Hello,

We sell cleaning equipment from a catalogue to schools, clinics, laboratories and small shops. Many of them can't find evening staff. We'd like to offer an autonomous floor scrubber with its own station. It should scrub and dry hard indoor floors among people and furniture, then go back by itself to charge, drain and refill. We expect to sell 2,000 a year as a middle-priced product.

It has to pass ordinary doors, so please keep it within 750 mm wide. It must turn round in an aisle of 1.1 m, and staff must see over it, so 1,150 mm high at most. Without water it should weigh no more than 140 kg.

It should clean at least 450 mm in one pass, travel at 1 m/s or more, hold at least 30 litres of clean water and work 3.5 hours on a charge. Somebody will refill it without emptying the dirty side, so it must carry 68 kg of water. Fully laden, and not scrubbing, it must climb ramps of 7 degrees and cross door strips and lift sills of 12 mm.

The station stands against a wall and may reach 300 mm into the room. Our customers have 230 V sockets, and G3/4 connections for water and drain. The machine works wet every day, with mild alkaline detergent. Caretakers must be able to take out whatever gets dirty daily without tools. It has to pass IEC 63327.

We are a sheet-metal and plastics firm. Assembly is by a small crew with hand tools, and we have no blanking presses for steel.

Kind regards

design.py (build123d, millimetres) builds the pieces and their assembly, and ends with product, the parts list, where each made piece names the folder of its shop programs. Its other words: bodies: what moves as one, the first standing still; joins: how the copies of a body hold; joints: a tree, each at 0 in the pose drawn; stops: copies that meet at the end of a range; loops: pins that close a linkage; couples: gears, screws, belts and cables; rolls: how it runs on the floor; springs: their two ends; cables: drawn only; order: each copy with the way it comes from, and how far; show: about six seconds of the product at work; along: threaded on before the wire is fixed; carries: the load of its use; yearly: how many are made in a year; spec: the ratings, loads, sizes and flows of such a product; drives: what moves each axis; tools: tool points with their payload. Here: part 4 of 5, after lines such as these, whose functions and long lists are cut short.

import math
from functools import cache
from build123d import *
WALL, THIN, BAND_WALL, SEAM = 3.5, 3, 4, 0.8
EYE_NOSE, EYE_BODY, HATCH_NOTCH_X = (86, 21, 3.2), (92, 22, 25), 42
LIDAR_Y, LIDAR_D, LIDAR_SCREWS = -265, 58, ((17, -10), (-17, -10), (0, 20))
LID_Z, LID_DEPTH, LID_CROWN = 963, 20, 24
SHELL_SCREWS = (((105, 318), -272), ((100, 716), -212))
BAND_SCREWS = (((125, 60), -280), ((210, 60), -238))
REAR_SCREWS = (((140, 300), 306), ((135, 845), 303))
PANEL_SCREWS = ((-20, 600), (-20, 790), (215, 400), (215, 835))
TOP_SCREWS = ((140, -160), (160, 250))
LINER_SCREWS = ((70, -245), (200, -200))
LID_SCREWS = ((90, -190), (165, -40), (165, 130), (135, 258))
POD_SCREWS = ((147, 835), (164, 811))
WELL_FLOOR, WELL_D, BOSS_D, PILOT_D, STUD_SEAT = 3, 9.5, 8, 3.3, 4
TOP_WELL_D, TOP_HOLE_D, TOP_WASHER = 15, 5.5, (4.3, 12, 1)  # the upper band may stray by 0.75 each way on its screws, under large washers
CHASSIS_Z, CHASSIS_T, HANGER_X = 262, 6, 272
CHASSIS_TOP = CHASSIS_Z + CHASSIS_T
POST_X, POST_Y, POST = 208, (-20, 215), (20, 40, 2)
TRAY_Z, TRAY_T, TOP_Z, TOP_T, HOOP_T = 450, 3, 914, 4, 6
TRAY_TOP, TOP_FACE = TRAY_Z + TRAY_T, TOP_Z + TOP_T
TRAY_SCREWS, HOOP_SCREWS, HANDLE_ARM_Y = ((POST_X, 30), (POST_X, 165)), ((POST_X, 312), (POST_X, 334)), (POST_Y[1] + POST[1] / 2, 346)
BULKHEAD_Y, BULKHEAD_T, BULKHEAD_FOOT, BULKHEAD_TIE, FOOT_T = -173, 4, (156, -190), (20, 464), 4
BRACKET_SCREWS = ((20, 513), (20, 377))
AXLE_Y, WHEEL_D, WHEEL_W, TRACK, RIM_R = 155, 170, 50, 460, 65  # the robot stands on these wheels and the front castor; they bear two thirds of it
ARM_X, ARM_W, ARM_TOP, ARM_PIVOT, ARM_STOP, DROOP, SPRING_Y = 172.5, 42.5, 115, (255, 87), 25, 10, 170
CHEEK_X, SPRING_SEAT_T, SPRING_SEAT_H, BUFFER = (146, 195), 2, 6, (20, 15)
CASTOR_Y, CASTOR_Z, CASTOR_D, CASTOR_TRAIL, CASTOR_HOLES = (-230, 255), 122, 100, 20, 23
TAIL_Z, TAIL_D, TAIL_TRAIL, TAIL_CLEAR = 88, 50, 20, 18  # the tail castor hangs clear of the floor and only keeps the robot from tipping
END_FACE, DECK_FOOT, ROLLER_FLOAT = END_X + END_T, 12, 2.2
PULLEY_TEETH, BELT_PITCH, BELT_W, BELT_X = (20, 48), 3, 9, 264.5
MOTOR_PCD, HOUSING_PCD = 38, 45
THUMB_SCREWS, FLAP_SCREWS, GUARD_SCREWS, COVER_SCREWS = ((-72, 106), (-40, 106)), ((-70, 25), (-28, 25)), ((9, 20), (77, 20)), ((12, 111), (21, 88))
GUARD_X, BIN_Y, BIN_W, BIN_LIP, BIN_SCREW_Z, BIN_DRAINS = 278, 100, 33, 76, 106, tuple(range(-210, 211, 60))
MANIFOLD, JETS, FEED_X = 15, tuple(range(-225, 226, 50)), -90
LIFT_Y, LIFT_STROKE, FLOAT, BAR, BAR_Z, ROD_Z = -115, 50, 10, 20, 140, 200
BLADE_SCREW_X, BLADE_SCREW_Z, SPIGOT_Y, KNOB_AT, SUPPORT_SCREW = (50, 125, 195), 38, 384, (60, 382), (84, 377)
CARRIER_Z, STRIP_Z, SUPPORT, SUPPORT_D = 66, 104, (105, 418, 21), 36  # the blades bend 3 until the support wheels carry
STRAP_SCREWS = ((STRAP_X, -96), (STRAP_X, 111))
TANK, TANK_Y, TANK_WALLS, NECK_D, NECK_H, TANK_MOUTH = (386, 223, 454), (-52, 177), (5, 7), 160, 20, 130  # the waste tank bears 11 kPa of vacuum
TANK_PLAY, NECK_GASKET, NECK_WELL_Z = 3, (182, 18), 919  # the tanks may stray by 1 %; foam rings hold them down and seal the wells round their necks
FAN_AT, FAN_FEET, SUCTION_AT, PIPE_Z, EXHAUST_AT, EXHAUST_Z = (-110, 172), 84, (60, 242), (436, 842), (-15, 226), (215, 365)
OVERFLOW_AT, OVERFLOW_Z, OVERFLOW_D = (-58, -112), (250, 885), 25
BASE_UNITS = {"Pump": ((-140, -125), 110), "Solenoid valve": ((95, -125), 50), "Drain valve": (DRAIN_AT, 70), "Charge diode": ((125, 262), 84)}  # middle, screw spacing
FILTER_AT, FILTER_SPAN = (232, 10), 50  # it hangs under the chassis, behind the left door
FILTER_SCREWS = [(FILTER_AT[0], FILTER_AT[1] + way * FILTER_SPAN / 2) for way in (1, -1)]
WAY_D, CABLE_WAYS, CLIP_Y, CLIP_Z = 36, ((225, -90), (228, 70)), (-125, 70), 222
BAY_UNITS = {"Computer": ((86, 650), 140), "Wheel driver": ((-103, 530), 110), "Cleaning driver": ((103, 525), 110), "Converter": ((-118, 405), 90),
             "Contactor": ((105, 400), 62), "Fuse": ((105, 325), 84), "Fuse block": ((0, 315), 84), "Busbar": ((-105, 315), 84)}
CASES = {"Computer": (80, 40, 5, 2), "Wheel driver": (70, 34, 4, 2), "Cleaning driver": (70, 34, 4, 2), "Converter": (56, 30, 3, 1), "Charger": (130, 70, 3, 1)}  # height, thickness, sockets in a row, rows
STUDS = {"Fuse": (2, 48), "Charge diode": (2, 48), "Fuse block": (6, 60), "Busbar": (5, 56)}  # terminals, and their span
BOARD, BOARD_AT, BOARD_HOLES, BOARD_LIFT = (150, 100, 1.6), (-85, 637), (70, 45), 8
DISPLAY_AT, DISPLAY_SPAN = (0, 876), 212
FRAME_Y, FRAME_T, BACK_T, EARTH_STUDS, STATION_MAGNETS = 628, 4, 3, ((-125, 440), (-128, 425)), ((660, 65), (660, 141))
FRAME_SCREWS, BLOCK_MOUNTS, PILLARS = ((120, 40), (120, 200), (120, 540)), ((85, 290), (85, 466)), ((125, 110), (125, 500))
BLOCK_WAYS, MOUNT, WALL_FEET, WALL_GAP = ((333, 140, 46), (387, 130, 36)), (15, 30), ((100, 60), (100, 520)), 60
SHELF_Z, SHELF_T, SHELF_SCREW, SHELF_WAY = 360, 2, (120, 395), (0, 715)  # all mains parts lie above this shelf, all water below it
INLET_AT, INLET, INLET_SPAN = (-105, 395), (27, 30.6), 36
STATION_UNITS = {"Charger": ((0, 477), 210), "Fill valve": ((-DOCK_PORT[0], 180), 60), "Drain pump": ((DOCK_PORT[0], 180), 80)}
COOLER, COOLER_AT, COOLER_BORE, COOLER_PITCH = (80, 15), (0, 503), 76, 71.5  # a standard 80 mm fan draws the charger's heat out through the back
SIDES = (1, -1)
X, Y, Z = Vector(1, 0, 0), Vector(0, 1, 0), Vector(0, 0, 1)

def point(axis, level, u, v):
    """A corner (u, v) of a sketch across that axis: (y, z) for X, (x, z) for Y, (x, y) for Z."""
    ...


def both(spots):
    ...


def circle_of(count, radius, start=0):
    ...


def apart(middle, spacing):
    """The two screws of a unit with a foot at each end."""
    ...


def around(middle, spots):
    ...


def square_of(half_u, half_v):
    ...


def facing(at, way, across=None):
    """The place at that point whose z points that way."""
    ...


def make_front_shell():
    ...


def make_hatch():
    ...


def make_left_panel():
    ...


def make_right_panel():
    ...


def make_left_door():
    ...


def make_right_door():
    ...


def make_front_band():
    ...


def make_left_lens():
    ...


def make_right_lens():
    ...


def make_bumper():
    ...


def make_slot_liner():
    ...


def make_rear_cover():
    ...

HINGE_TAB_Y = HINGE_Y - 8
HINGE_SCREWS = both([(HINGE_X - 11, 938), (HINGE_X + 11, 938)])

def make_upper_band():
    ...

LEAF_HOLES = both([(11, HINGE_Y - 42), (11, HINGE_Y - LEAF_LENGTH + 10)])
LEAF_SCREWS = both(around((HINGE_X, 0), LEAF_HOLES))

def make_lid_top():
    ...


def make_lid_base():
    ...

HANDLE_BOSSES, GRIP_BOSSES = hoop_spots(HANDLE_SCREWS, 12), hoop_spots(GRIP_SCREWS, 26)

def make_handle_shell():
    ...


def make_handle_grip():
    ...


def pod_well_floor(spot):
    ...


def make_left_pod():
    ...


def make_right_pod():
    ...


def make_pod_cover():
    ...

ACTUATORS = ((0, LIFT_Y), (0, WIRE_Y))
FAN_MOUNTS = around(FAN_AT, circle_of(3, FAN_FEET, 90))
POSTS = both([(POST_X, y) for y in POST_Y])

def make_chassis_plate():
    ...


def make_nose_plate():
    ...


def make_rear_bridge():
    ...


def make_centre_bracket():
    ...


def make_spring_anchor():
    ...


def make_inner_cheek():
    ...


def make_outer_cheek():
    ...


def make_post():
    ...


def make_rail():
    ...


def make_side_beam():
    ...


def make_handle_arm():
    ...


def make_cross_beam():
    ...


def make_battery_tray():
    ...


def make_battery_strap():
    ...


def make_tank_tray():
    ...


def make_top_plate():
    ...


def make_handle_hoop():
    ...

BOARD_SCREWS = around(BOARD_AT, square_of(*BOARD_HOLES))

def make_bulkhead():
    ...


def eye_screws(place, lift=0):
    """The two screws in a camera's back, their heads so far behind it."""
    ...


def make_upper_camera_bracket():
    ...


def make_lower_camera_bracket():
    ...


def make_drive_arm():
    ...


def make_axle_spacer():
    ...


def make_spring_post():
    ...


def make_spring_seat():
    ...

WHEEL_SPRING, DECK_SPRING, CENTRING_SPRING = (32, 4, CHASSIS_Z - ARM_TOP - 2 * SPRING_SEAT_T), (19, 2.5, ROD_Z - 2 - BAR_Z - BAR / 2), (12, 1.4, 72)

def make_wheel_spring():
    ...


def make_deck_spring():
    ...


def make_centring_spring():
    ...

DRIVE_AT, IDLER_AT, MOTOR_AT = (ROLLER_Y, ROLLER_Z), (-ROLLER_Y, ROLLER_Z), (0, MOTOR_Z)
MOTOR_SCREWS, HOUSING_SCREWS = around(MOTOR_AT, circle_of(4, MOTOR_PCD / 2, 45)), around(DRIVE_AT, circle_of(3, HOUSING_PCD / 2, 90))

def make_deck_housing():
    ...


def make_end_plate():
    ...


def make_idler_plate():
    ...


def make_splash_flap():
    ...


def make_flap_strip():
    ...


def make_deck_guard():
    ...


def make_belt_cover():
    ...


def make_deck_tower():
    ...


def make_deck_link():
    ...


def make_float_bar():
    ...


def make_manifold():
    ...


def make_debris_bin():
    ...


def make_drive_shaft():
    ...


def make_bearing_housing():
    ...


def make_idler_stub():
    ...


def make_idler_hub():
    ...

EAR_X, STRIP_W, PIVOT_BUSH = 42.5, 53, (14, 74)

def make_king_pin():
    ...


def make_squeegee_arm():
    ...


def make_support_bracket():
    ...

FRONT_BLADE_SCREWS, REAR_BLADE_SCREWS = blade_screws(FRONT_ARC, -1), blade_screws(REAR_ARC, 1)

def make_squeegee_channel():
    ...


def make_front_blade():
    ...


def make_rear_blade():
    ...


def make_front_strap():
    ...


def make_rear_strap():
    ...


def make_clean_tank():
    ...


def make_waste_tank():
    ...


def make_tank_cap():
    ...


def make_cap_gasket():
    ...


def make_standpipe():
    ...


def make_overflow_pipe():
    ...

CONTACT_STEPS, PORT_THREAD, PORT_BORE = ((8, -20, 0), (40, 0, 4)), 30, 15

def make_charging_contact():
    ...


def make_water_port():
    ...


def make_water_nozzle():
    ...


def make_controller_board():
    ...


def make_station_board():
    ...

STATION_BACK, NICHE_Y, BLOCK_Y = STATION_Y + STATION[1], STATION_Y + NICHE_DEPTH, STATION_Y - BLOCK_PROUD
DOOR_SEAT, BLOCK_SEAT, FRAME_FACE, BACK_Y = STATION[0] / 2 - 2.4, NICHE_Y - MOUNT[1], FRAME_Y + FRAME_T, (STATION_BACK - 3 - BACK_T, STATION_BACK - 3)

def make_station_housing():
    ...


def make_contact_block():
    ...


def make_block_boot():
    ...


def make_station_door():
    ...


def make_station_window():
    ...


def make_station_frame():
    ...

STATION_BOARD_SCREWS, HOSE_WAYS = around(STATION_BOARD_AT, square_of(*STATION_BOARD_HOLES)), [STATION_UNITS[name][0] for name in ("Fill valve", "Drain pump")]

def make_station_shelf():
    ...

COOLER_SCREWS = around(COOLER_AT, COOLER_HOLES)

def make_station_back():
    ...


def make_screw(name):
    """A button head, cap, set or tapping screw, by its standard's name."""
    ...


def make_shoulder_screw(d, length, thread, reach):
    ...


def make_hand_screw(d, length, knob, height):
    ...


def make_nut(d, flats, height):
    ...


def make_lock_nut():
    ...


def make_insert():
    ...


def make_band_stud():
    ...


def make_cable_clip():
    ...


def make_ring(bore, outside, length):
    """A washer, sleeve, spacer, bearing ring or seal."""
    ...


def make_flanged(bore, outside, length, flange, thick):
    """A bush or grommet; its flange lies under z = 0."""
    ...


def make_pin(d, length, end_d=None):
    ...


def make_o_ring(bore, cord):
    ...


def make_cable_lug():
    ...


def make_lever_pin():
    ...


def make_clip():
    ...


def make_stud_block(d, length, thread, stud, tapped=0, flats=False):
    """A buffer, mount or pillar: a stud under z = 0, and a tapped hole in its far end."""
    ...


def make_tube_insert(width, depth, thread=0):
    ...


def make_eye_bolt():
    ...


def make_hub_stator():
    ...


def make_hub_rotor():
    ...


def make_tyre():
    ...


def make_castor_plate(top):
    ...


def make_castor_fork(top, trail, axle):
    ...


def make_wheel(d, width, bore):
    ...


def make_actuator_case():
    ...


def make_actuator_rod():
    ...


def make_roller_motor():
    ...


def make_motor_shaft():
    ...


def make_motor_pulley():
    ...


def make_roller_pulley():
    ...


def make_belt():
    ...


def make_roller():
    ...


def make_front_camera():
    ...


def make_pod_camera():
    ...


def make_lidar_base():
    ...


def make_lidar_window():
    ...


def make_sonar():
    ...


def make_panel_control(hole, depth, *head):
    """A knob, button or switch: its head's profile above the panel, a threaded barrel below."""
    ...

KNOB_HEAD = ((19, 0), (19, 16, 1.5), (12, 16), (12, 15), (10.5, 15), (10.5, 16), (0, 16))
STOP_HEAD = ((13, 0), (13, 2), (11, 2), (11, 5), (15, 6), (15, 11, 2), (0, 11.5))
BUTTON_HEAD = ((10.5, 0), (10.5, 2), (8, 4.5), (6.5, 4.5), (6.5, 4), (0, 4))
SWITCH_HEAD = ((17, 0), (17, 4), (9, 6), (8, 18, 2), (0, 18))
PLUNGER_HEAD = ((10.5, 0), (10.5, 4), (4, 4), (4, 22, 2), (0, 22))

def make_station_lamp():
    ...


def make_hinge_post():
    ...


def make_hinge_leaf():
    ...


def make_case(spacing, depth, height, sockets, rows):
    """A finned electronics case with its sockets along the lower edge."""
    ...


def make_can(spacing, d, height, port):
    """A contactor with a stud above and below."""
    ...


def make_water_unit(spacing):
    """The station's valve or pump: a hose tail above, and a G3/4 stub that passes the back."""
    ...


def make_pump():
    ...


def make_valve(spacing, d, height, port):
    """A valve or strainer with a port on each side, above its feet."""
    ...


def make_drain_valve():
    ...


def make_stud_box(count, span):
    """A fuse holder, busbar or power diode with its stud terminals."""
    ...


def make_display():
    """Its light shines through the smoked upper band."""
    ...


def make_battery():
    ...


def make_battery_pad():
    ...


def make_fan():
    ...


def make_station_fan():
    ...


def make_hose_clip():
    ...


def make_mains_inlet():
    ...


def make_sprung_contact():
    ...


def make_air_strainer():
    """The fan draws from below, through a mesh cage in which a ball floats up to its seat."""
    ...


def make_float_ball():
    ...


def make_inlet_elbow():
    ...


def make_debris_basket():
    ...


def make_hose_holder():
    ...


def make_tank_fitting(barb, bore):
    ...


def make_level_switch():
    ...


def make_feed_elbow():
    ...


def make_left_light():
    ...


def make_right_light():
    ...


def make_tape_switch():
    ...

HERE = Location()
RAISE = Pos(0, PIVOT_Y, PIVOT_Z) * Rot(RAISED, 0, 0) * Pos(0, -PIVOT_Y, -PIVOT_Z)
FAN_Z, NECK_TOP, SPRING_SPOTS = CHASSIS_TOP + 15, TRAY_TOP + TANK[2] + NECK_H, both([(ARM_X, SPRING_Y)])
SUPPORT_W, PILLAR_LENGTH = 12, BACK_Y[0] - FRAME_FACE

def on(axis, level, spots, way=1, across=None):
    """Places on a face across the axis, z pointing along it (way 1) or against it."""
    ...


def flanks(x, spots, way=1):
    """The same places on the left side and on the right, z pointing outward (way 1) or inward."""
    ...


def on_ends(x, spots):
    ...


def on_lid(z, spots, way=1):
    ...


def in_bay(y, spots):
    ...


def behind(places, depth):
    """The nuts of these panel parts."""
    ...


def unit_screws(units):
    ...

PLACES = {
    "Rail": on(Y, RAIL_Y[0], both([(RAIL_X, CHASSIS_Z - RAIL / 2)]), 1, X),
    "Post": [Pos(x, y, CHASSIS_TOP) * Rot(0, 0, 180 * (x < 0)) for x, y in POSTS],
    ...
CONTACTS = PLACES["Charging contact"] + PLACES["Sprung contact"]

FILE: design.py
PLACES |= {
    "Panel nut": behind(PLACES["Mode knob"] + PLACES["Stop button"], THIN) + behind(PLACES["Main switch"], WALL + 0.1),
    "Button nut": behind(PLACES["Push button"], THIN) + behind(PLACES["Brake button"], WALL + 0.1) + behind(PLACES["Infrared link"] + PLACES["Dock switch"], WALL),
    "Holder nut": behind(PLACES["Hose holder"], WALL + 0.1),
    "Sonar sleeve": behind(PLACES["White sonar"] + PLACES["Black sonar"], 0),
    "Contact washer": behind(CONTACTS, WALL),
    "Mounting nut": behind(CONTACTS, WALL + 2),
    "Cable lug": behind(CONTACTS, WALL + 6),  # clamped between two nuts, with no plastic in the stack
    "Contact nut": behind(CONTACTS, WALL + 7.5),
    "Port nut": behind(PLACES["Water port"] + PLACES["Water nozzle"], WALL),
}


def well_screws(wells, way):
    return [place for at, foot in wells for place in on(Y, foot + way * WELL_FLOOR, both([at]), way)]


# Standard screws: size, and the places of their heads. Those of deck, squeegee and running gear have a locking patch.
SCREWS = {
    "Castor screw": ("ISO7380 M6x10", [place for y, top in zip(CASTOR_Y, (CASTOR_Z, TAIL_Z)) for place in on(Z, top - FOOT_T, around((0, y), square_of(CASTOR_HOLES, CASTOR_HOLES)), -1)]),
    "Actuator screw": ("ISO4762 M5x10", on(Z, CHASSIS_TOP + 4, [spot for at in ACTUATORS for spot in apart(at, 64)])),
    "Spring screw": ("ISO7380 M6x25", on(Z, CHASSIS_TOP, SPRING_SPOTS)),
    "Motor screw": ("ISO7380 M4x12", on_ends(END_FACE, MOTOR_SCREWS)),
    "Housing screw": ("ISO7380 M4x10", on_ends(END_FACE, HOUSING_SCREWS)),
    "Motor set screw": ("ISO4026 M3x4", [place * facing((7.5, 0, BELT_W / 2), X) for place in PLACES["Motor pulley"]]),
    "Roller set screw": ("ISO4026 M4x12", [place * facing((18, 0, BELT_W / 2), X) for place in PLACES["Roller pulley"]]),
    "Belt cover screw": ("ISO7380 M4x8", on_ends(END_FACE + WELL_FLOOR, COVER_SCREWS)),
    "Stub screw": ("ISO7380 M6x12", on_ends(END_FACE + 3, [IDLER_AT])),
    "Flap screw": ("ISO7380 M3x8", on_ends(END_FACE + 8, FLAP_SCREWS)),
    "Guard screw": ("ISO7380 M5x25", on_ends(GUARD_X + 2, GUARD_SCREWS)[:2]),
    "Blade screw": ("ISO7380 M3x10", [RAISE * place * Pos(0, 0, 0.03) for place in FRONT_BLADE_SCREWS + REAR_BLADE_SCREWS]),
    "Support screw": ("ISO7380 M5x16", [RAISE * place for place in on(Z, CARRIER_Z + 5, both([SUPPORT_SCREW]))]),
    "Strap screw": ("ISO7380 M6x8", on(Z, CHASSIS_TOP + 2, STRAP_SCREWS)),
    "Base unit screw": ("ISO7380 M4x10", on(Z, CHASSIS_TOP + FOOT_T, unit_screws(BASE_UNITS))),
    "Filter screw": ("ISO7380 M4x10", on(Z, CHASSIS_Z - FOOT_T, FILTER_SCREWS, -1)),
    "Fan screw": ("ISO7380 M6x10", on(Z, FAN_Z + 3, FAN_MOUNTS)),
    "Tray screw": ("ISO7380 M5x12", on(Z, TRAY_TOP, both(TRAY_SCREWS))),
    "Post screw": ("ISO4762 M8x20", on(Z, TOP_FACE, POSTS)),
    "Hoop screw": ("ISO7380 M5x20", on(Z, TOP_FACE + HOOP_T, both(HOOP_SCREWS))),
    "Bulkhead screw": ("ISO7380 M5x10", on(Z, CHASSIS_TOP + BULKHEAD_T, both([BULKHEAD_FOOT]))),
    "Tie screw": ("ISO7380 M3x8", in_bay(BULKHEAD_Y, both([BULKHEAD_TIE]))),
    "Bay screw": ("ISO7380 M4x8", in_bay(BULKHEAD_Y - FOOT_T, unit_screws(BAY_UNITS))),
    "Board screw": ("ISO7380 M3x6", in_bay(BULKHEAD_Y - BOARD_LIFT - BOARD[2], BOARD_SCREWS) + on(Z, SHELF_Z + SHELF_T + BOARD_LIFT + BOARD[2], STATION_BOARD_SCREWS)),
    "Display screw": ("ISO7380 M4x8", in_bay(SHELL_SCREWS[1][1] - FOOT_T, apart(DISPLAY_AT, DISPLAY_SPAN))),
    "Bracket screw": ("ISO7380 M4x6", in_bay(BULKHEAD_Y - 2, both(BRACKET_SCREWS))),
    "Camera screw": ("ISO7380 M3x8", [screw for place in PLACES["Front camera"] for screw in eye_screws(place, 2)]),
    "Lidar screw": ("ISO7380 M3x12", on(Z, CHASSIS_TOP, around((0, LIDAR_Y), LIDAR_SCREWS))),
    "Liner screw": ("TAPPING 4.2x16", on(Z, CHASSIS_TOP, both(LINER_SCREWS))),
    "Band screw": ("ISO7380 M4x8", well_screws([(at, face - STUD_SEAT) for at, face in BAND_SCREWS], -1)),
    "Shell screw": ("ISO7380 M4x8", well_screws(SHELL_SCREWS, -1)),
    "Rear screw": ("ISO7380 M4x8", well_screws(REAR_SCREWS, 1)),
    "Panel screw": ("ISO7380 M4x10", flanks(POST_X + POST[0] / 2 + WELL_FLOOR, PANEL_SCREWS)),
    "Top screw": ("ISO7380 M4x8", on(Z, TOP_FACE + WELL_FLOOR + TOP_WASHER[2], both(TOP_SCREWS))),
    "Hinge screw": ("ISO7380 M4x8", on(Y, HINGE_TAB_Y + 3, HINGE_SCREWS)),
    "Leaf screw": ("ISO7380 M4x8", on_lid(-LID_DEPTH, LEAF_SCREWS, -1)),
    "Lid screw": ("TAPPING 4.2x16", on_lid(-WELL_FLOOR, both(LID_SCREWS), -1)),
    "Handle screw": ("TAPPING 4.2x16", on(Z, TOP_FACE, HANDLE_BOSSES + GRIP_BOSSES, -1)),
    "Pod screw": ("TAPPING 4.2x19", [facing((side * pod_well_floor(spot), *spot), X * side) for side in SIDES for spot in POD_SCREWS]),
    "Block screw": ("ISO7380 M4x10", on(Y, NICHE_Y + WALL, both(BLOCK_MOUNTS))),
    "Shelf screw": ("ISO7380 M4x6", on(Y, FRAME_FACE + SHELF_T, both([SHELF_SCREW]))),
    "Frame screw": ("TAPPING 4.2x16", on(Y, FRAME_FACE, both(FRAME_SCREWS))),
    "Station unit screw": ("ISO7380 M4x8", on(Y, FRAME_FACE + FOOT_T, unit_screws(STATION_UNITS))),
    "Inlet screw": ("ISO7380 M3x5", on(Y, BACK_Y[1] + 1.2, apart(INLET_AT, INLET_SPAN))),
    "Station fan screw": ("ISO7380 M4x20", on(Y, BACK_Y[0] - COOLER[1], COOLER_SCREWS, -1)),
    "Back screw": ("ISO7380 M4x8", on(Y, BACK_Y[1], both(PILLARS))),
}
PLACES |= {name: places for name, (_, places) in SCREWS.items()}


def copies(name, piece):
    return [place * piece for place in PLACES[name]]


def screws(name):
    return copies(name, make_screw(SCREWS[name][0]))


if __name__ == "__main__":
    assembly = Compound(children=[
        HERE * make_front_shell(),  # Front shell-1
        HERE * make_hatch(),  # Hatch-1
        HERE * make_front_band(),  # Front band-1
        HERE * make_bumper(),  # Bumper-1
        HERE * make_slot_liner(),  # Slot liner-1
        HERE * make_left_lens(),  # Left lens-1
        HERE * make_right_lens(),  # Right lens-1
        HERE * make_left_door(),  # Left door-1
        HERE * make_right_door(),  # Right door-1
        HERE * make_left_panel(),  # Left panel-1
        HERE * make_right_panel(),  # Right panel-1
        HERE * make_rear_cover(),  # Rear cover-1
        HERE * make_upper_band(),  # Upper band-1
        *copies("Lid top", make_lid_top()),  # Lid top
        *copies("Lid base", make_lid_base()),  # Lid base
        HERE * make_handle_shell(),  # Handle shell-1
        HERE * make_handle_grip(),  # Handle grip-1
        HERE * make_left_pod(),  # Left pod-1
        HERE * make_right_pod(),  # Right pod-1
        *copies("Pod cover", make_pod_cover()),  # Pod cover
        *copies("Pod camera", make_pod_camera()),  # Pod camera
        *copies("Front camera", make_front_camera()),  # Front camera
        *copies("Lidar base", make_lidar_base()),  # Lidar base
        *copies("Lidar window", make_lidar_window()),  # Lidar window
        *copies("White sonar", make_sonar()),  # White sonar
        *copies("Black sonar", make_sonar()),  # Black sonar
        *copies("Mode knob", make_panel_control(22, 24, *KNOB_HEAD)),  # Mode knob
        *copies("Stop button", make_panel_control(22, 30, *STOP_HEAD)),  # Stop button
        *copies("Push button", make_panel_control(16, 24, *BUTTON_HEAD)),  # Push button
        *copies("Squeegee channel", make_squeegee_channel()),  # Squeegee channel
        *copies("Front blade", make_front_blade()),  # Front blade
        *copies("Rear blade", make_rear_blade()),  # Rear blade
        *copies("Deck guard", make_deck_guard()),  # Deck guard
        *copies("Roller", make_roller()),  # Roller
        HERE * make_station_housing(),  # Station housing-1
        HERE * make_contact_block(),  # Contact block-1
        HERE * make_block_boot(),  # Block boot-1
        HERE * make_station_door(),  # Station door-1
        HERE * make_station_window(),  # Station window-1
        *copies("Station lamp", make_station_lamp()),  # Station lamp
        HERE * make_chassis_plate(),  # Chassis plate-1
        HERE * make_nose_plate(),  # Nose plate-1
        HERE * make_rear_bridge(),  # Rear bridge-1
        HERE * make_centre_bracket(),  # Centre bracket-1
        *copies("Rail", make_rail()),  # Rail
        *copies("Post", make_post()),  # Post
        *copies("Post insert", make_tube_insert(16, 36, 8)),  # Post insert
        *copies("Side beam", make_side_beam()),  # Side beam
        *copies("Handle arm", make_handle_arm()),  # Handle arm
        *copies("Inner cheek", make_inner_cheek()),  # Inner cheek
        *copies("Outer cheek", make_outer_cheek()),  # Outer cheek
        *copies("Battery tray", make_battery_tray()),  # Battery tray
        *copies("Battery", make_battery()),  # Battery
        HERE * make_battery_strap(),  # Battery strap-1
        *copies("Battery pad", make_battery_pad()),  # Battery pad
        HERE * make_tank_tray(),  # Tank tray-1
        *copies("Cross beam", make_cross_beam()),  # Cross beam
        HERE * make_top_plate(),  # Top plate-1
        HERE * make_handle_hoop(),  # Handle hoop-1
        HERE * make_bulkhead(),  # Bulkhead-1
        HERE * make_upper_camera_bracket(),  # Upper camera bracket-1
        HERE * make_lower_camera_bracket(),  # Lower camera bracket-1
        *copies("Castor plate", make_castor_plate(CASTOR_Z)),  # Castor plate
        *copies("Castor fork", make_castor_fork(CASTOR_Z, CASTOR_TRAIL, CASTOR_D / 2)),  # Castor fork
        *copies("Castor wheel", make_wheel(CASTOR_D, 24, 8.1)),  # Castor wheel
        *copies("Tail castor plate", make_castor_plate(TAIL_Z)),  # Tail castor plate
        *copies("Tail castor fork", make_castor_fork(TAIL_Z, TAIL_TRAIL, TAIL_CLEAR + TAIL_D / 2)),  # Tail castor fork
        *copies("Tail castor wheel", make_wheel(TAIL_D, 24, 8.1)),  # Tail castor wheel
        *copies("Drive arm", make_drive_arm()),  # Drive arm
        *copies("Arm bush", make_flanged(10.03, 12.04, 6, 18, 1)),  # Arm bush
        *copies("Arm pin", make_shoulder_screw(10, 50, 8, 13)),  # Arm pin
        *copies("Axle spacer", make_axle_spacer()),  # Axle spacer
        *copies("Arm pin nut", make_nut(8, 13, 4)),  # Arm pin nut
        *copies("Axle nut", make_lock_nut()),  # Axle nut
        *copies("Hub stator", make_hub_stator()),  # Hub stator
        *copies("Hub rotor", make_hub_rotor()),  # Hub rotor
        *copies("Tyre", make_tyre()),  # Tyre
        *copies("Spring seat", make_spring_seat()),  # Spring seat
        *copies("Spring post", make_spring_post()),  # Spring post
        *copies("Arm buffer", make_stud_block(*BUFFER, 6, 10)),  # Arm buffer
        *copies("Wheel spring", make_wheel_spring()),  # Wheel spring
        *copies("Actuator case", make_actuator_case()),  # Actuator case
        *copies("Actuator rod", make_actuator_rod()),  # Actuator rod
        *copies("Float spindle", make_shoulder_screw(10, 80, 8, 13)),  # Float spindle
        *copies("Float bar", make_float_bar()),  # Float bar

        *copies("Float stop", make_ring(9.9, 13, DECK_SPRING[2] - FLOAT)),  # Float stop
        *copies("Deck spring", make_deck_spring()),  # Deck spring
        *copies("Spring washer", make_ring(10.5, 20, 2)),  # Spring washer
        *copies("Deck link", make_deck_link()),  # Deck link
        *copies("Link bush", make_flanged(10.05, 12, 6, 18, 1.3)),  # Link bush
        *copies("Link pin", make_shoulder_screw(10, 8, 8, 13)),  # Link pin
        *copies("Link pin nut", make_nut(8, 13, 4)),  # Link pin nut
        *copies("Deck housing", make_deck_housing()),  # Deck housing
        *copies("End plate", make_end_plate()),  # End plate
        *copies("Deck tower", make_deck_tower()),  # Deck tower
        *copies("Manifold", make_manifold()),  # Manifold
        *copies("Manifold plug", make_tube_insert(MANIFOLD - 4, MANIFOLD - 4)),  # Manifold plug
        *copies("Feed nut", make_nut(5, 9, 4)),  # Feed nut
        *copies("Feed elbow", make_feed_elbow()),  # Feed elbow
        *copies("Guard spacer", make_ring(5.3, 8, GUARD_X - END_FACE)),  # Guard spacer
        *copies("Roller motor", make_roller_motor()),  # Roller motor
        *copies("Motor shaft", make_motor_shaft()),  # Motor shaft
        *copies("Motor pulley", make_motor_pulley()),  # Motor pulley
        *copies("Roller pulley", make_roller_pulley()),  # Roller pulley
        *copies("Belt", make_belt()),  # Belt
        *copies("Belt cover", make_belt_cover()),  # Belt cover
        *copies("Bearing housing", make_bearing_housing()),  # Bearing housing
        *copies("Drive shaft", make_drive_shaft()),  # Drive shaft
        *copies("Shaft seal", make_ring(15.4, 22, 5.2)),  # Shaft seal
        *copies("Drive bearing inner", make_ring(12, 17.1, 8)),  # Drive bearing inner
        *copies("Drive bearing outer", make_ring(17.7, 28, 8)),  # Drive bearing outer
        *copies("Bearing spacer", make_ring(12.1, 16, 8)),  # Bearing spacer
        *copies("Idler plate", make_idler_plate()),  # Idler plate
        *copies("Idler stub", make_idler_stub()),  # Idler stub
        *copies("Idler bearing inner", make_ring(12, 17.1, 8)),  # Idler bearing inner
        *copies("Idler bearing outer", make_ring(17.7, 28, 8)),  # Idler bearing outer
        *copies("Idler hub", make_idler_hub()),  # Idler hub
        *copies("Idler thumb screw", make_hand_screw(5, 8, 16, 10)),  # Idler thumb screw
        *copies("Splash flap", make_splash_flap()),  # Splash flap
        *copies("Flap strip", make_flap_strip()),  # Flap strip
        *copies("Debris bin", make_debris_bin()),  # Debris bin
        *copies("Bin thumb screw", make_hand_screw(5, 8, 16, 10)),  # Bin thumb screw
        *copies("Rivet nut", make_ring(5, 7.04, 10)),  # Rivet nut
        *copies("Panel rivet nut", make_ring(4, 6.04, 10)),  # Panel rivet nut
        *copies("Cable clip", make_cable_clip()),  # Cable clip
        *copies("Band grommet", make_flanged(7.6, 12.4, CHASSIS_T, 17, 1.5)),  # Band grommet
        *copies("Band stud", make_band_stud()),  # Band stud
        *copies("Top washer", make_ring(*TOP_WASHER)),  # Top washer
        *copies("Sonar sleeve", make_ring(17.5, 20.5, 6)),  # Sonar sleeve
        *copies("Chassis grommet", make_flanged(32, WAY_D + 0.8, CHASSIS_T, 42, 2)),  # Chassis grommet
        *copies("Bulkhead grommet", make_flanged(32, WAY_D + 0.8, BULKHEAD_T, 40, 1.5)),  # Bulkhead grommet
        *copies("King pin", make_king_pin()),  # King pin
        *copies("King pin bush", make_flanged(16.05, 18, 4, 24, 1)),  # King pin bush
        *copies("King pin clip", make_clip()),  # King pin clip
        *copies("Pivot bush", make_ring(10.05, PIVOT_BUSH[0] + 0.04, PIVOT_BUSH[1])),  # Pivot bush
        *copies("Lever pin", make_lever_pin()),  # Lever pin
        *copies("Spring anchor", make_spring_anchor()),  # Spring anchor
        *copies("Centring spring", make_centring_spring()),  # Centring spring
        *copies("Swing buffer", make_stud_block(30, 15, 6, 6)),  # Swing buffer
        *copies("Eye bolt", make_eye_bolt()),  # Eye bolt
        *copies("Squeegee arm", make_squeegee_arm()),  # Squeegee arm
        *copies("Support bracket", make_support_bracket()),  # Support bracket
        *copies("Squeegee pin", make_shoulder_screw(10, 80, 8, 13)),  # Squeegee pin
        *copies("Squeegee pin nut", make_nut(8, 13, 4)),  # Squeegee pin nut
        *copies("Support pin nut", make_nut(6, 10, 3)),  # Support pin nut
        *copies("Front strap", make_front_strap()),  # Front strap
        *copies("Rear strap", make_rear_strap()),  # Rear strap
        *copies("Squeegee knob", make_hand_screw(6, 16, 32, 20)),  # Squeegee knob
        *copies("Support wheel", make_wheel(SUPPORT_D, SUPPORT_W - 0.6, 8.05)),  # Support wheel
        *copies("Support pin", make_shoulder_screw(8, SUPPORT_W, 6, 11)),  # Support pin
        *copies("Pump", make_pump()),  # Pump
        *copies("Filter", make_valve(FILTER_SPAN, 38, 110, 13)),  # Filter
        *copies("Solenoid valve", make_valve(BASE_UNITS["Solenoid valve"][1], 36, 70, 13)),  # Solenoid valve
        *copies("Drain valve", make_drain_valve()),  # Drain valve
        *copies("Fan mount", make_stud_block(20, FAN_Z - CHASSIS_TOP, 6, 6, 9)),  # Fan mount
        *copies("Fan", make_fan()),  # Fan
        *copies("Silencer", make_ring(37.8, 48, EXHAUST_Z[1] - EXHAUST_Z[0])),  # Silencer
        *copies("Fan cuff", make_ring(37.8, 48, 34)),  # Fan cuff
        *copies("Hose clip", make_hose_clip()),  # Hose clip
        *copies("Clean tank", make_clean_tank()),  # Clean tank
        *copies("Waste tank", make_waste_tank()),  # Waste tank
        *copies("Tank cap", make_tank_cap()),  # Tank cap
        *copies("Cap gasket", make_cap_gasket()),  # Cap gasket
        *copies("Neck gasket", make_ring(NECK_D - 2, *NECK_GASKET)),  # Neck gasket
        *copies("Band plug", make_flanged(0, 12.4, BAND_WALL, 16, 1)),  # Band plug
        *copies("Pipe grommet", make_flanged(38.6, 51.2, TANK_WALLS[1], 58, 2)),  # Pipe grommet
        *copies("Sensor grommet", make_flanged(15.4, 22.6, TANK_WALLS[1], 28, 2)),  # Sensor grommet
        *copies("Standpipe", make_standpipe()),  # Standpipe
        *copies("Overflow pipe", make_overflow_pipe()),  # Overflow pipe
        *copies("Overflow grommet", make_flanged(OVERFLOW_D - 1, 32.8, TANK_WALLS[0], 40, 2)),  # Overflow grommet
        *copies("Air strainer", make_air_strainer()),  # Air strainer
        *copies("Float ball", make_float_ball()),  # Float ball
        *copies("Inlet elbow", make_inlet_elbow()),  # Inlet elbow
        *copies("Debris basket", make_debris_basket()),  # Debris basket
        *copies("Tank fitting", make_tank_fitting(6.5, 4.5)),  # Tank fitting
        *copies("Drain fitting", make_tank_fitting(19, PORT_BORE)),  # Drain fitting
        *copies("Fill fitting", make_tank_fitting(19, PORT_BORE)),  # Fill fitting
        *copies("Dump fitting", make_tank_fitting(25, 20)),  # Dump fitting
        *copies("Hose holder", make_hose_holder()),  # Hose holder
        *copies("Holder nut", make_nut(8, 13, 4)),  # Holder nut
        *copies("Level switch", make_level_switch()),  # Level switch
        *copies("Computer", make_case(BAY_UNITS["Computer"][1], *CASES["Computer"])),  # Computer
        *copies("Wheel driver", make_case(BAY_UNITS["Wheel driver"][1], *CASES["Wheel driver"])),  # Wheel driver
        *copies("Cleaning driver", make_case(BAY_UNITS["Cleaning driver"][1], *CASES["Cleaning driver"])),  # Cleaning driver
        *copies("Converter", make_case(BAY_UNITS["Converter"][1], *CASES["Converter"])),  # Converter
        *copies("Contactor", make_can(BAY_UNITS["Contactor"][1], 46, 58, 8)),  # Contactor
        *copies("Fuse", make_stud_box(*STUDS["Fuse"])),  # Fuse
        *copies("Fuse block", make_stud_box(*STUDS["Fuse block"])),  # Fuse block
        *copies("Busbar", make_stud_box(*STUDS["Busbar"])),  # Busbar
        *copies("Charge diode", make_stud_box(*STUDS["Charge diode"])),  # Charge diode
        *copies("Board pillar", make_stud_block(5.5, BOARD_LIFT, 3, 4, 6, True)),  # Board pillar
        *copies("Controller board", make_controller_board()),  # Controller board
        *copies("Display", make_display()),  # Display
        HERE * make_left_light(),  # Left light-1
        HERE * make_right_light(),  # Right light-1
        HERE * make_tape_switch(),  # Tape switch-1
        *copies("Hatch sleeve", make_ring(3.6, 10.8, 12)),  # Hatch sleeve
        *copies("Door magnet", make_pin(12, 3)),  # Door magnet
        *copies("Hinge post", make_hinge_post()),  # Hinge post
        *copies("Hinge leaf", make_hinge_leaf()),  # Hinge leaf
        *copies("Lid foot", make_pin(10, -3, 8.4)),  # Lid foot
        *copies("Main switch", make_panel_control(22, 30, *SWITCH_HEAD)),  # Main switch
        *copies("Brake button", make_panel_control(16, 24, *BUTTON_HEAD)),  # Brake button
        *copies("Infrared link", make_panel_control(16, 24, *BUTTON_HEAD)),  # Infrared link
        *copies("Dock switch", make_panel_control(16, 24, *PLUNGER_HEAD)),  # Dock switch
        *copies("Rear camera", make_pod_camera()),  # Rear camera
        *copies("Panel nut", make_nut(22, 27, 4)),  # Panel nut
        *copies("Button nut", make_nut(16, 19, 3)),  # Button nut
        *copies("Charging contact", make_charging_contact()),  # Charging contact
        *copies("Sprung contact", make_sprung_contact()),  # Sprung contact
        *copies("Check valve", make_ring(10, PORT_BORE + 0.08, 17)),  # Check valve
        *copies("Port seal", make_o_ring(18, 2)),  # Port seal
        *copies("Contact washer", make_ring(8.4, 24, 2)),  # Contact washer
        *copies("Mounting nut", make_nut(8, 13, 4)),  # Mounting nut
        *copies("Cable lug", make_cable_lug()),  # Cable lug
        *copies("Contact nut", make_nut(8, 13, 6.8)),  # Contact nut
        *copies("Water port", make_water_port()),  # Water port
        *copies("Water nozzle", make_water_nozzle()),  # Water nozzle
        *copies("Block insert", make_insert()),  # Block insert
        *copies("Block mount", make_stud_block(*MOUNT, 4, 7, 9)),  # Block mount
        *copies("Port nut", make_nut(PORT_THREAD, 36, 8)),  # Port nut
        HERE * make_station_frame(),  # Station frame-1
        HERE * make_station_shelf(),  # Station shelf-1
        *copies("Shelf grommet", make_flanged(8, 14.6, SHELF_T, 19, 1.5)),  # Shelf grommet
        *copies("Station board", make_station_board()),  # Station board
        *copies("Wall foot", make_stud_block(20, WALL_GAP, 6, 6)),  # Wall foot
        *copies("Station pillar", make_stud_block(8, PILLAR_LENGTH, 4, 4, 10, True)),  # Station pillar
        *copies("Earth stud", make_stud_block(8, 8, 4, 4, 0, True)),  # Earth stud
        *copies("Station magnet", make_pin(12, 3)),  # Station magnet
        HERE * make_station_back(),  # Station back-1
        *copies("Mains inlet", make_mains_inlet()),  # Mains inlet
        *copies("Hose grommet", make_flanged(26, 32.6, BACK_T, 38, 2)),  # Hose grommet
        *copies("Charger", make_case(STATION_UNITS["Charger"][1], *CASES["Charger"])),  # Charger
        *copies("Station fan", make_station_fan()),  # Station fan
        *copies("Fill valve", make_water_unit(STATION_UNITS["Fill valve"][1])),  # Fill valve
        *copies("Drain pump", make_water_unit(STATION_UNITS["Drain pump"][1])),  # Drain pump
        *screws("Castor screw"),  # Castor screw
        *screws("Actuator screw"),  # Actuator screw
        *screws("Spring screw"),  # Spring screw
        *screws("Motor screw"),  # Motor screw
        *screws("Housing screw"),  # Housing screw
        *screws("Motor set screw"),  # Motor set screw
        *screws("Roller set screw"),  # Roller set screw
        *screws("Belt cover screw"),  # Belt cover screw
        *screws("Stub screw"),  # Stub screw
        *screws("Flap screw"),  # Flap screw
        *screws("Guard screw"),  # Guard screw
        *screws("Blade screw"),  # Blade screw
        *screws("Support screw"),  # Support screw
        *screws("Strap screw"),  # Strap screw
        *screws("Base unit screw"),  # Base unit screw
        *screws("Filter screw"),  # Filter screw
        *screws("Fan screw"),  # Fan screw
        *screws("Tray screw"),  # Tray screw
        *screws("Post screw"),  # Post screw
        *screws("Hoop screw"),  # Hoop screw
        *screws("Bulkhead screw"),  # Bulkhead screw
        *screws("Tie screw"),  # Tie screw
        *screws("Bay screw"),  # Bay screw
        *screws("Board screw"),  # Board screw
        *screws("Display screw"),  # Display screw
        *screws("Bracket screw"),  # Bracket screw
        *screws("Camera screw"),  # Camera screw
        *screws("Lidar screw"),  # Lidar screw
        *screws("Liner screw"),  # Liner screw
        *screws("Band screw"),  # Band screw
        *screws("Shell screw"),  # Shell screw
        *screws("Rear screw"),  # Rear screw
        *screws("Panel screw"),  # Panel screw
        *screws("Top screw"),  # Top screw
        *screws("Hinge screw"),  # Hinge screw
        *screws("Leaf screw"),  # Leaf screw
        *screws("Lid screw"),  # Lid screw
        *screws("Handle screw"),  # Handle screw
        *screws("Pod screw"),  # Pod screw
        *screws("Block screw"),  # Block screw
        *screws("Shelf screw"),  # Shelf screw
        *screws("Frame screw"),  # Frame screw
        *screws("Station unit screw"),  # Station unit screw
        *screws("Inlet screw"),  # Inlet screw
        *screws("Station fan screw"),  # Station fan screw
        *screws("Back screw"),  # Back screw
    ])


# ---------------------------------------------------------------- product

def every(*names):
    return [f"{name}-{k + 1}" for name in names for k in range(len(PLACES.get(name, [HERE])))]


def share(k, *names, of=2):
    """The copies that belong to one side, end or link."""
    return [copy for name in names for n in [len(every(name)) // of] for copy in every(name)[k * n:(k + 1) * n]]


def joined(how, name, *hosts):
    """Each copy of a piece with its host; the copies are shared out evenly."""
    held = every(name)
    hosts = [copy for host in hosts for copy in ([host] if "-" in host else every(host))]
    return [[copy, hosts[k * len(hosts) // len(held)], how] for k, copy in enumerate(held)]


def made(material, finish, *names):
    return {name: {"folder": name.lower().replace(" ", "_"), "material": material, "finish": finish} for name in names}


def bought(sold_as, finish, material, grams, threads=()):
    return {"bought": sold_as, "finish": finish, "material": material, "grams": grams, **({"threads": list(threads)} if threads else {})}


def thread(male, d, start, end, spots=((0, 0),), pitch=None, axis=Z):
    pitch = pitch or {3: 0.5, 4: 0.7, 5: 0.8, 6: 1, 8: 1.25, 12: 1.75}[d]
    return [{"male": male, "d": d, "pitch": pitch, "from": list(point(axis, start, *at)), "to": list(point(axis, end, *at))} for at in spots]


def shoulder_screw(d, length, size, reach):
    return bought(f"shoulder screw {d}x{length} M{size}", "blackened steel", "steel", round(0.006 * d * d * (length + 2.6 * d)), thread(True, size, -length, -length - reach))


def pillar(flats, length, size, stud, tapped=0):
    return bought(f"hexagon pillar M{size}x{length}", "zinc steel", "steel", round(0.0068 * flats ** 2 * length),
                  thread(True, size, 0, -stud) + (thread(False, size, length, length - tapped) if tapped else []))


def panel_part(sold_as, finish, grams, d=22):
    return bought(sold_as, finish, "PC", grams, thread(True, d, 0, -16, pitch=1))


STEEL, STAINLESS, WHITE, BLACK, GLOSS, RUBBER = "mild steel S235", "stainless steel 304", "#e8e8ec plastic", "#1c1c1e plastic", "#0b0b0c paint", "black rubber"
HUB_MOTOR, ACTUATOR = "brushless hub motor 170x50, 24 V 200 W, with encoder and spring brake", "self-locking screw actuator 24 V 500 N, stroke 50, with adjustable end switches"
ROLLER_MOTOR, CASTOR, HINGE, LIDAR = "brushless motor 57 mm, 24 V 150 W, 2200 rpm", "swivel castor 100x24, offset 20, 100 kg", "torque strap hinge 40x150, 4 N m, with stop", "2D lidar 360 degrees, 5 V 2 W"
TAIL_CASTOR, SHUT_OFF = "swivel castor 50x24, 80 kg", "ball float shut-off with mesh cage, for 40 mm pipe"

PIECES = {
    **made("ABS", WHITE, "Front shell", "Hatch", "Front band", "Left door", "Right door", "Rear cover", "Handle shell", "Pod cover", "Station housing", "Station door"),
    **made("ABS", "#2a2b2d plastic", "Left panel", "Right panel", "Slot liner", "Handle grip", "Belt cover", "Contact block", "Tank cap"),
    **made("PC-ABS", BLACK, "Lid top", "Lid base", "Left pod", "Right pod"),
    **made("PC", "#0b0b0c plastic", "Upper band"),  # smoked, so that the display shines through
    **made("PC", "#dcdde2 plastic", "Left lens", "Right lens"),
    **made("ABS", "#8c8d90 plastic", "Station window"),
    **made("rubber EPDM", RUBBER, "Bumper", "Splash flap", "Block boot"),
    **made("foam", "#2a2b2d foam", "Cap gasket"),
    **made("rubber NR", "#a01820 rubber", "Front blade", "Rear blade"),
    **made("PP", "#2a2b2d plastic", "Debris bin"),
    **made("HDPE", "#d8dad4 plastic", "Clean tank"),
    **made("HDPE", "#55585c plastic", "Waste tank"),
    **made("PVC", "#70747a plastic", "Standpipe", "Overflow pipe", "Water port", "Water nozzle"),
    **made("acetal (POM)", BLACK, "Idler hub"),
    **made("aluminium A380", "#38393b paint", "Squeegee channel"),
    **made("aluminium 6061-T6", "aluminium", "Bearing housing", "Spring seat", "Spring post"),
    **made("brass C360", "nickel", "Charging contact"),
    **made("FR4", "green plastic", "Controller board", "Station board"),
    **made("spring steel", "zinc steel", "Wheel spring", "Deck spring", "Centring spring"),
    **made("stainless steel 303", "stainless steel", "Drive shaft", "Idler stub", "King pin"),
    **made(STAINLESS, "stainless steel", "Front strap", "Rear strap", "Flap strip"),
    **made(STAINLESS, "black paint", "Deck housing", "End plate", "Deck tower", "Manifold", "Idler plate", "Deck guard"),
    **made(STEEL, "zinc steel", "Deck link", "Float bar", "Axle spacer", "Battery strap", "Bulkhead", "Upper camera bracket", "Lower camera bracket", "Station frame", "Station shelf"),
    **made(STEEL, "black paint", "Chassis plate", "Nose plate", "Rear bridge", "Centre bracket", "Rail", "Post", "Side beam", "Inner cheek", "Outer cheek", "Battery tray",
           "Tank tray", "Cross beam", "Top plate", "Handle arm", "Drive arm", "Support bracket", "Spring anchor"),
    **made("structural steel S355", "black paint", "Handle hoop", "Squeegee arm"),
    **made(STEEL, "white paint", "Station back"),

    **{name: {"bought": size} for name, (size, _) in SCREWS.items()},
    **{name: {"bought": "BEARING 6001"} for name in ("Drive bearing inner", "Drive bearing outer", "Idler bearing inner", "Idler bearing outer")},  # stainless, with two seals
    **{name: {"bought": "ISO4035 M8"} for name in ("Arm pin nut", "Link pin nut", "Squeegee pin nut", "Mounting nut", "Holder nut")},
    **{name: {"bought": size} for name, size in (("Axle nut", "ISO7040 M12"), ("Support pin nut", "ISO4035 M6"), ("Contact nut", "ISO4032 M8"), ("Block insert", "INSERT M4x8"), ("Port seal", "ORING 18x2"), ("Spring washer", "ISO7089 M10"),
                                                 ("King pin clip", "DIN6799 12"), ("Door magnet", "MAGNET 12x3"), ("Station magnet", "MAGNET 12x3"), ("Lid foot", "FOOT 10x3"))},
    "Arm pin": shoulder_screw(10, 50, 8, 13),
    "Float spindle": shoulder_screw(10, 80, 8, 13),
    "Link pin": shoulder_screw(10, 8, 8, 13),
    "Squeegee pin": shoulder_screw(10, 80, 8, 13),
    "Support pin": shoulder_screw(8, SUPPORT_W, 6, 11),
    "Lever pin": bought("tension spring post 6x50 with cross hole", "stainless steel", STAINLESS, 11),
    "Board pillar": pillar(5.5, BOARD_LIFT, 3, 4, 6),
    "Station pillar": pillar(8, PILLAR_LENGTH, 4, 4, 10),
    "Earth stud": bought("earth stud M4 with toothed washer", "nickel", "brass", 4, thread(True, 4, 0, -4)),
    "Band stud": bought("snap-in stud 8, tapped M4", "stainless steel", STAINLESS, 6, thread(False, 4, 0, 8)),
    "Band grommet": bought("stud grommet 8x12x6", RUBBER, "rubber EPDM", 1),
    "Cable clip": bought("self-adhesive cable clip 7", BLACK, "PA6", 1),
    "Battery pad": bought("self-adhesive foam strip 100x16x3", "#2a2b2d foam", "foam", 1),
    "Feed nut": bought("weld nut M5", "stainless steel", STAINLESS, 2, thread(False, 5, 0, 4)),
    "Post insert": bought("threaded tube insert 40x20, M8", "zinc steel", "steel", 60, thread(False, 8, 0, -22)),
    "Manifold plug": bought("tube plug 15x15", BLACK, "LDPE", 1),
    "Arm bush": bought("flanged steel-backed PTFE bush 10x12x7", "zinc steel", "steel", 3),
    "Link bush": bought("flanged polymer bush 10x12x6", "#c9c5a8 plastic", "PA6", 1),
    "King pin bush": bought("flanged polymer bush 16x18x4", "#c9c5a8 plastic", "PA6", 1),
    "Pivot bush": bought("bronze sleeve 10x14x74", "brass", "bronze", 48),
    "Float stop": bought("spacer sleeve 10x13x38", "#e4e2d6 plastic", "PA6", 2),
    "Guard spacer": bought("spacer sleeve 5.3x8x17", "stainless steel", STAINLESS, 4),
    "Bearing spacer": bought("spacer ring 12x16x8", "stainless steel", STAINLESS, 5),
    "Shaft seal": bought("V-ring seal 16", RUBBER, "rubber NBR", 2),
    "Arm buffer": bought("rubber buffer 20x15, M6", RUBBER, "rubber NR", 12, thread(True, 6, 0, -10)),
    "Swing buffer": bought("rubber buffer 30x15, M6", RUBBER, "rubber NR", 22, thread(True, 6, 0, -6)),
    "Fan mount": bought("rubber mount 20x15, M6", RUBBER, "rubber NR", 16, thread(True, 6, 0, -6) + thread(False, 6, 15, 6)),
    "Hatch sleeve": bought("rubber peg grommet 4x10x12", RUBBER, "rubber EPDM", 1),
    "Pipe grommet": bought("pipe grommet 40x50", RUBBER, "rubber EPDM", 8),
    "Fan cuff": bought("hose cuff 40", RUBBER, "rubber EPDM", 22),
    "Silencer": bought("foam-lined exhaust hose 40x150", RUBBER, "rubber EPDM", 70),
    "Eye bolt": bought("eye bolt M8", "zinc steel", "steel", 40, thread(True, 8, 0, -13)),
    "Idler thumb screw": bought("thumb screw M5x8", BLACK, "steel", 6, thread(True, 5, 0, -8)),
    "Bin thumb screw": bought("thumb screw M5x8", BLACK, "steel", 6, thread(True, 5, 0, -8)),
    "Rivet nut": bought("flush rivet nut M5", "stainless steel", STAINLESS, 2, thread(False, 5, 0, 10)),
    "Panel rivet nut": bought("flush rivet nut M4", "stainless steel", STAINLESS, 1.5, thread(False, 4, 0, 10)),
    "Sprung contact": bought("sprung charging contact 40 mm, 50 A, stroke 10, M8", "nickel", "brass", 95, thread(True, 8, 0, -20)),
    "Check valve": bought("cartridge check valve 15 mm", "white plastic", "acetal (POM)", 2),
    "Port nut": bought("back nut M30x1.5", "#70747a plastic", "PVC", 5, thread(False, PORT_THREAD, 0, 8, pitch=1.5)),
    "Cable lug": bought("ring cable lug 6 mm2, M8", "nickel", "copper", 5),
    "Block mount": bought("rubber mount 15x30, M4", RUBBER, "rubber NR", 10, thread(True, 4, 0, -7) + thread(False, 4, MOUNT[1], MOUNT[1] - 9)),
    "Wall foot": bought("wall spacer 20x60, M6", WHITE, "PA6", 24, thread(True, 6, 0, -6)),
    "Neck gasket": bought("closed-cell foam ring 158x182x18", "#2a2b2d foam", "foam", 12),
    "Band plug": bought("blanking plug 12", RUBBER, "rubber EPDM", 1),
    "Overflow grommet": bought("pipe grommet 25x32", RUBBER, "rubber EPDM", 4),
    "Shelf grommet": bought("cable grommet 8x14x2", RUBBER, "rubber EPDM", 1),
    "Hose holder": bought("drain hose holder with plug 25, M8", BLACK, "PP", 35, thread(True, 8, 0, -14)),
    "Top washer": bought("large washer 4.3x12x1, ISO 7093", "zinc steel", "steel", 1),
    "Contact washer": bought("large washer 8.4x24x2", "nickel", "brass", 7),
    "Hose clip": bought("worm-drive hose clip 32-50", "stainless steel", STAINLESS, 18),
    "Sensor grommet": bought("tank grommet 16x22", RUBBER, "rubber EPDM", 2),
    "Chassis grommet": bought("cable grommet 32x36x6", RUBBER, "rubber EPDM", 3),
    "Bulkhead grommet": bought("cable grommet 32x36x4", RUBBER, "rubber EPDM", 2),
    "Hose grommet": bought("hose grommet 26x32", RUBBER, "rubber EPDM", 3),
    "Sonar sleeve": bought("silicone sensor sleeve 18x20x6", RUBBER, "silicone", 1),
    "Mains inlet": bought("mains inlet IEC C14, 230 V 10 A, with fuse 6.3 A", BLACK, "PA6", 12),
    "Squeegee knob": bought("star knob 32, M6x16", BLACK, "steel", 18, thread(True, 6, 0, -16)),
    "Panel nut": bought("panel nut M22x1", "nickel", "brass", 8, thread(False, 22, 0, 4, pitch=1)),
    "Button nut": bought("panel nut M16x1", "nickel", "brass", 3, thread(False, 16, 0, 3, pitch=1)),
    "Castor plate": bought(CASTOR, "zinc steel", "steel", 190),
    "Castor fork": bought(CASTOR, "zinc steel", "steel", 260),
    "Castor wheel": bought(CASTOR, "#55585c plastic", "PA6", 210),
    "Tail castor plate": bought(TAIL_CASTOR, "zinc steel", "steel", 190),
    "Tail castor fork": bought(TAIL_CASTOR, "zinc steel", "steel", 180),
    "Tail castor wheel": bought(TAIL_CASTOR, "#55585c plastic", "PA6", 55),
    "Support wheel": bought("guide wheel 36x12, bore 8", "#55585c plastic", "PA6", 13),
    "Hub stator": bought(HUB_MOTOR, "blackened steel", "steel", 580, thread(True, 12, ARM_X - ARM_W / 2 - TRACK / 2 + 0.5, ARM_X - ARM_W / 2 - TRACK / 2 - 15.5)),
    "Hub rotor": bought(HUB_MOTOR, "black paint", "aluminium", 2400),
    "Tyre": bought(HUB_MOTOR, "#47484a rubber", "TPU", 600),
    "Actuator case": bought(ACTUATOR, "aluminium", "aluminium", 750),
    "Actuator rod": bought(ACTUATOR, "stainless steel", "steel", 150, thread(False, 8, 0, 16)),
    "Roller motor": bought(ROLLER_MOTOR, "black paint", "steel", 1230, thread(False, 4, 0, -8, circle_of(4, MOTOR_PCD / 2, 45))),
    "Motor shaft": bought(ROLLER_MOTOR, "steel", "steel", 14),
    "Motor pulley": bought("HTD 3M pulley, 20 teeth, bore 8", "aluminium", "aluminium", 7, thread(False, 3, 4, 9, [(0, BELT_W / 2)], axis=X)),
    "Roller pulley": bought("HTD 3M pulley, 48 teeth, bore 12, without flanges", "aluminium", "aluminium", 40, thread(False, 4, 6, 21, [(0, BELT_W / 2)], axis=X)),
    "Belt": bought("toothed belt HTD 318-3M-9", RUBBER, "rubber CR", 8),
    "Roller": bought("roller brush 80x500, nylon bristles", "#202022 plastic", "PP", 750),
    "Feed elbow": bought("push-in elbow M5, 8 mm tube", "nickel", "brass", 8, thread(True, 5, 0, -4)),
    "Pump": bought("diaphragm pump 24 V 15 W, 0.8 L/min, push-in 8", BLACK, "PP", 480),
    "Filter": bought("water strainer, 80 mesh, with shut-off cock, push-in 8", "#9fb4c4 plastic", "PP", 110),
    "Solenoid valve": bought("solenoid valve 24 V 5 W, push-in 8", BLACK, "PA6", 140),
    "Drain valve": bought("motorised ball valve DN15, 24 V 5 W, hose tails 19", "#2f4f8f plastic", "PVC", 460),
    "Fan": bought("brushless bypass fan 24 V 300 W, 11 kPa, with outlet horn 40", "zinc steel", "steel", 1900),
    "Air strainer": bought(SHUT_OFF, "#d8dad4 plastic", "PVC", 95),
    "Float ball": bought(SHUT_OFF, "#d8dad4 plastic", "PP", 6),
    "Debris basket": bought("mesh basket 56x70 for a 42 spigot", "#d8dad4 plastic", "PP", 18),
    "Inlet elbow": bought("pipe elbow 40", "#70747a plastic", "PVC", 70),
    "Tank fitting": bought("spin-weld hose fitting 6", BLACK, "HDPE", 7),
    **dict.fromkeys(("Drain fitting", "Fill fitting"), bought("spin-weld hose fitting 19", BLACK, "HDPE", 8)),
    "Dump fitting": bought("spin-weld hose fitting 25", BLACK, "HDPE", 9),
    "Level switch": bought("float level sensor, 400 stem, 3.3 V 0.01 W", "stainless steel", STAINLESS, 90),
    "Battery": bought("lithium battery 28.8 V 60 Ah with protection board and thermistors", "#24405e plastic", "ABS", 14000),
    "Computer": bought("navigation computer 12 V 25 W with Wi-Fi, 4G and inertial sensor", "black paint", "aluminium", 900),
    "Wheel driver": bought("dual servo driver 18-36 V 2 x 15 A, 30 A peak, CAN, safe enable, brake outputs and release input", "black paint", "aluminium", 420),
    "Cleaning driver": bought("dual brushless driver 18-36 V 2 x 8 A, 20 A peak, CAN, safe enable, fan output 15 A", "aluminium", "aluminium", 380),
    "Converter": bought("DC converter 18-36 V to 12 V 8 A and 5 V 3 A", "aluminium", "aluminium", 260),
    "Contactor": bought("DC contactor 100 A, coil 24 V 3 W", BLACK, "PBT-GF30", 320),
    "Fuse": bought("time-lag fuse 60 A in its holder", BLACK, "PA6", 70),
    "Fuse block": bought("blade fuse block, two circuits, fuses 10 A, 5 A, 3 A and 10 A", BLACK, "PA6", 75),
    "Busbar": bought("busbar 150 A, five studs", BLACK, "PA6", 95),
    "Charge diode": bought("potted ideal diode module 60 V 50 A", BLACK, "PA6", 80),
    "Display": bought("LED matrix module 5 V 3 W", BLACK, "FR4", 110),
    "Front camera": bought("depth camera, USB 5 V 2 W", GLOSS, "aluminium", 75, thread(False, 3, -EYE_BODY[2], 8 - EYE_BODY[2], both([(22, 0)]))),
    **dict.fromkeys(("Pod camera", "Rear camera"), bought("depth camera module, USB 5 V 1.5 W", "#2c2d30 paint", "aluminium", 20)),
    "Lidar base": bought(LIDAR, BLACK, "PC", 130, thread(False, 3, CHASSIS_Z, CHASSIS_Z - 8, LIDAR_SCREWS)),
    "Lidar window": bought(LIDAR, "#3fa3bf plastic", "PC", 50),
    "White sonar": bought("ultrasonic sensor 18 mm, 5 V 0.1 W", WHITE, "ABS", 14),
    "Black sonar": bought("ultrasonic sensor 18 mm, 5 V 0.1 W", BLACK, "ABS", 14),
    **dict.fromkeys(("Left light", "Right light"), bought("self-adhesive LED strip 24 V 1 W", "white plastic", "silicone", 5)),
    "Tape switch": bought("self-adhesive tape switch 24 V, with end resistor 8k2", "yellow plastic", "PVC", 50),
    "Mode knob": panel_part("rotary push knob 22 mm, 24 V", "aluminium", 60),
    "Stop button": panel_part("emergency stop button 22 mm, two closed contacts, 24 V 3 A", "#b3121b plastic", 45),
    "Push button": panel_part("push button 16 mm, 24 V", "stainless steel", 15, 16),
    "Main switch": panel_part("battery main switch 22 mm, 100 A", "#b3121b plastic", 70),
    "Brake button": panel_part("push button 16 mm, 24 V 3 A", "stainless steel", 15, 16),
    "Infrared link": panel_part("infrared transceiver 16 mm, 5 V 0.2 W", BLACK, 12, 16),
    "Dock switch": panel_part("sealed plunger switch 16 mm, overtravel 10, 24 V 5 A", BLACK, 20, 16),
    "Station lamp": bought("self-adhesive lit key 24 V 0.5 W", BLACK, "PC", 5),
    "Hinge post": bought(HINGE, "black paint", "steel", 55),

    "Hinge leaf": bought(HINGE, "black paint", "steel", 195, thread(False, 4, THIN - LID_DEPTH, THIN + 4 - LID_DEPTH, LEAF_HOLES)),
    "Charger": bought("battery charger 230 V 1100 W, 33.6 V 30 A, with fuse, remote enable and auxiliary output 24 V 3 A", "aluminium", "aluminium", 2400),
    "Station fan": bought("axial fan 80x15, 24 V 2 W, 60 m3/h, 35 Pa", BLACK, "PBT-GF30", 60),
    "Fill valve": bought("solenoid valve 24 V 5 W, G3/4 to hose 19, with check valve and flow regulator 8 L/min", BLACK, "PA6", 210),
    "Drain pump": bought("impeller drain pump 24 V 30 W, 20 L/min, hose 19 to G3/4", BLACK, "PP", 600),
}
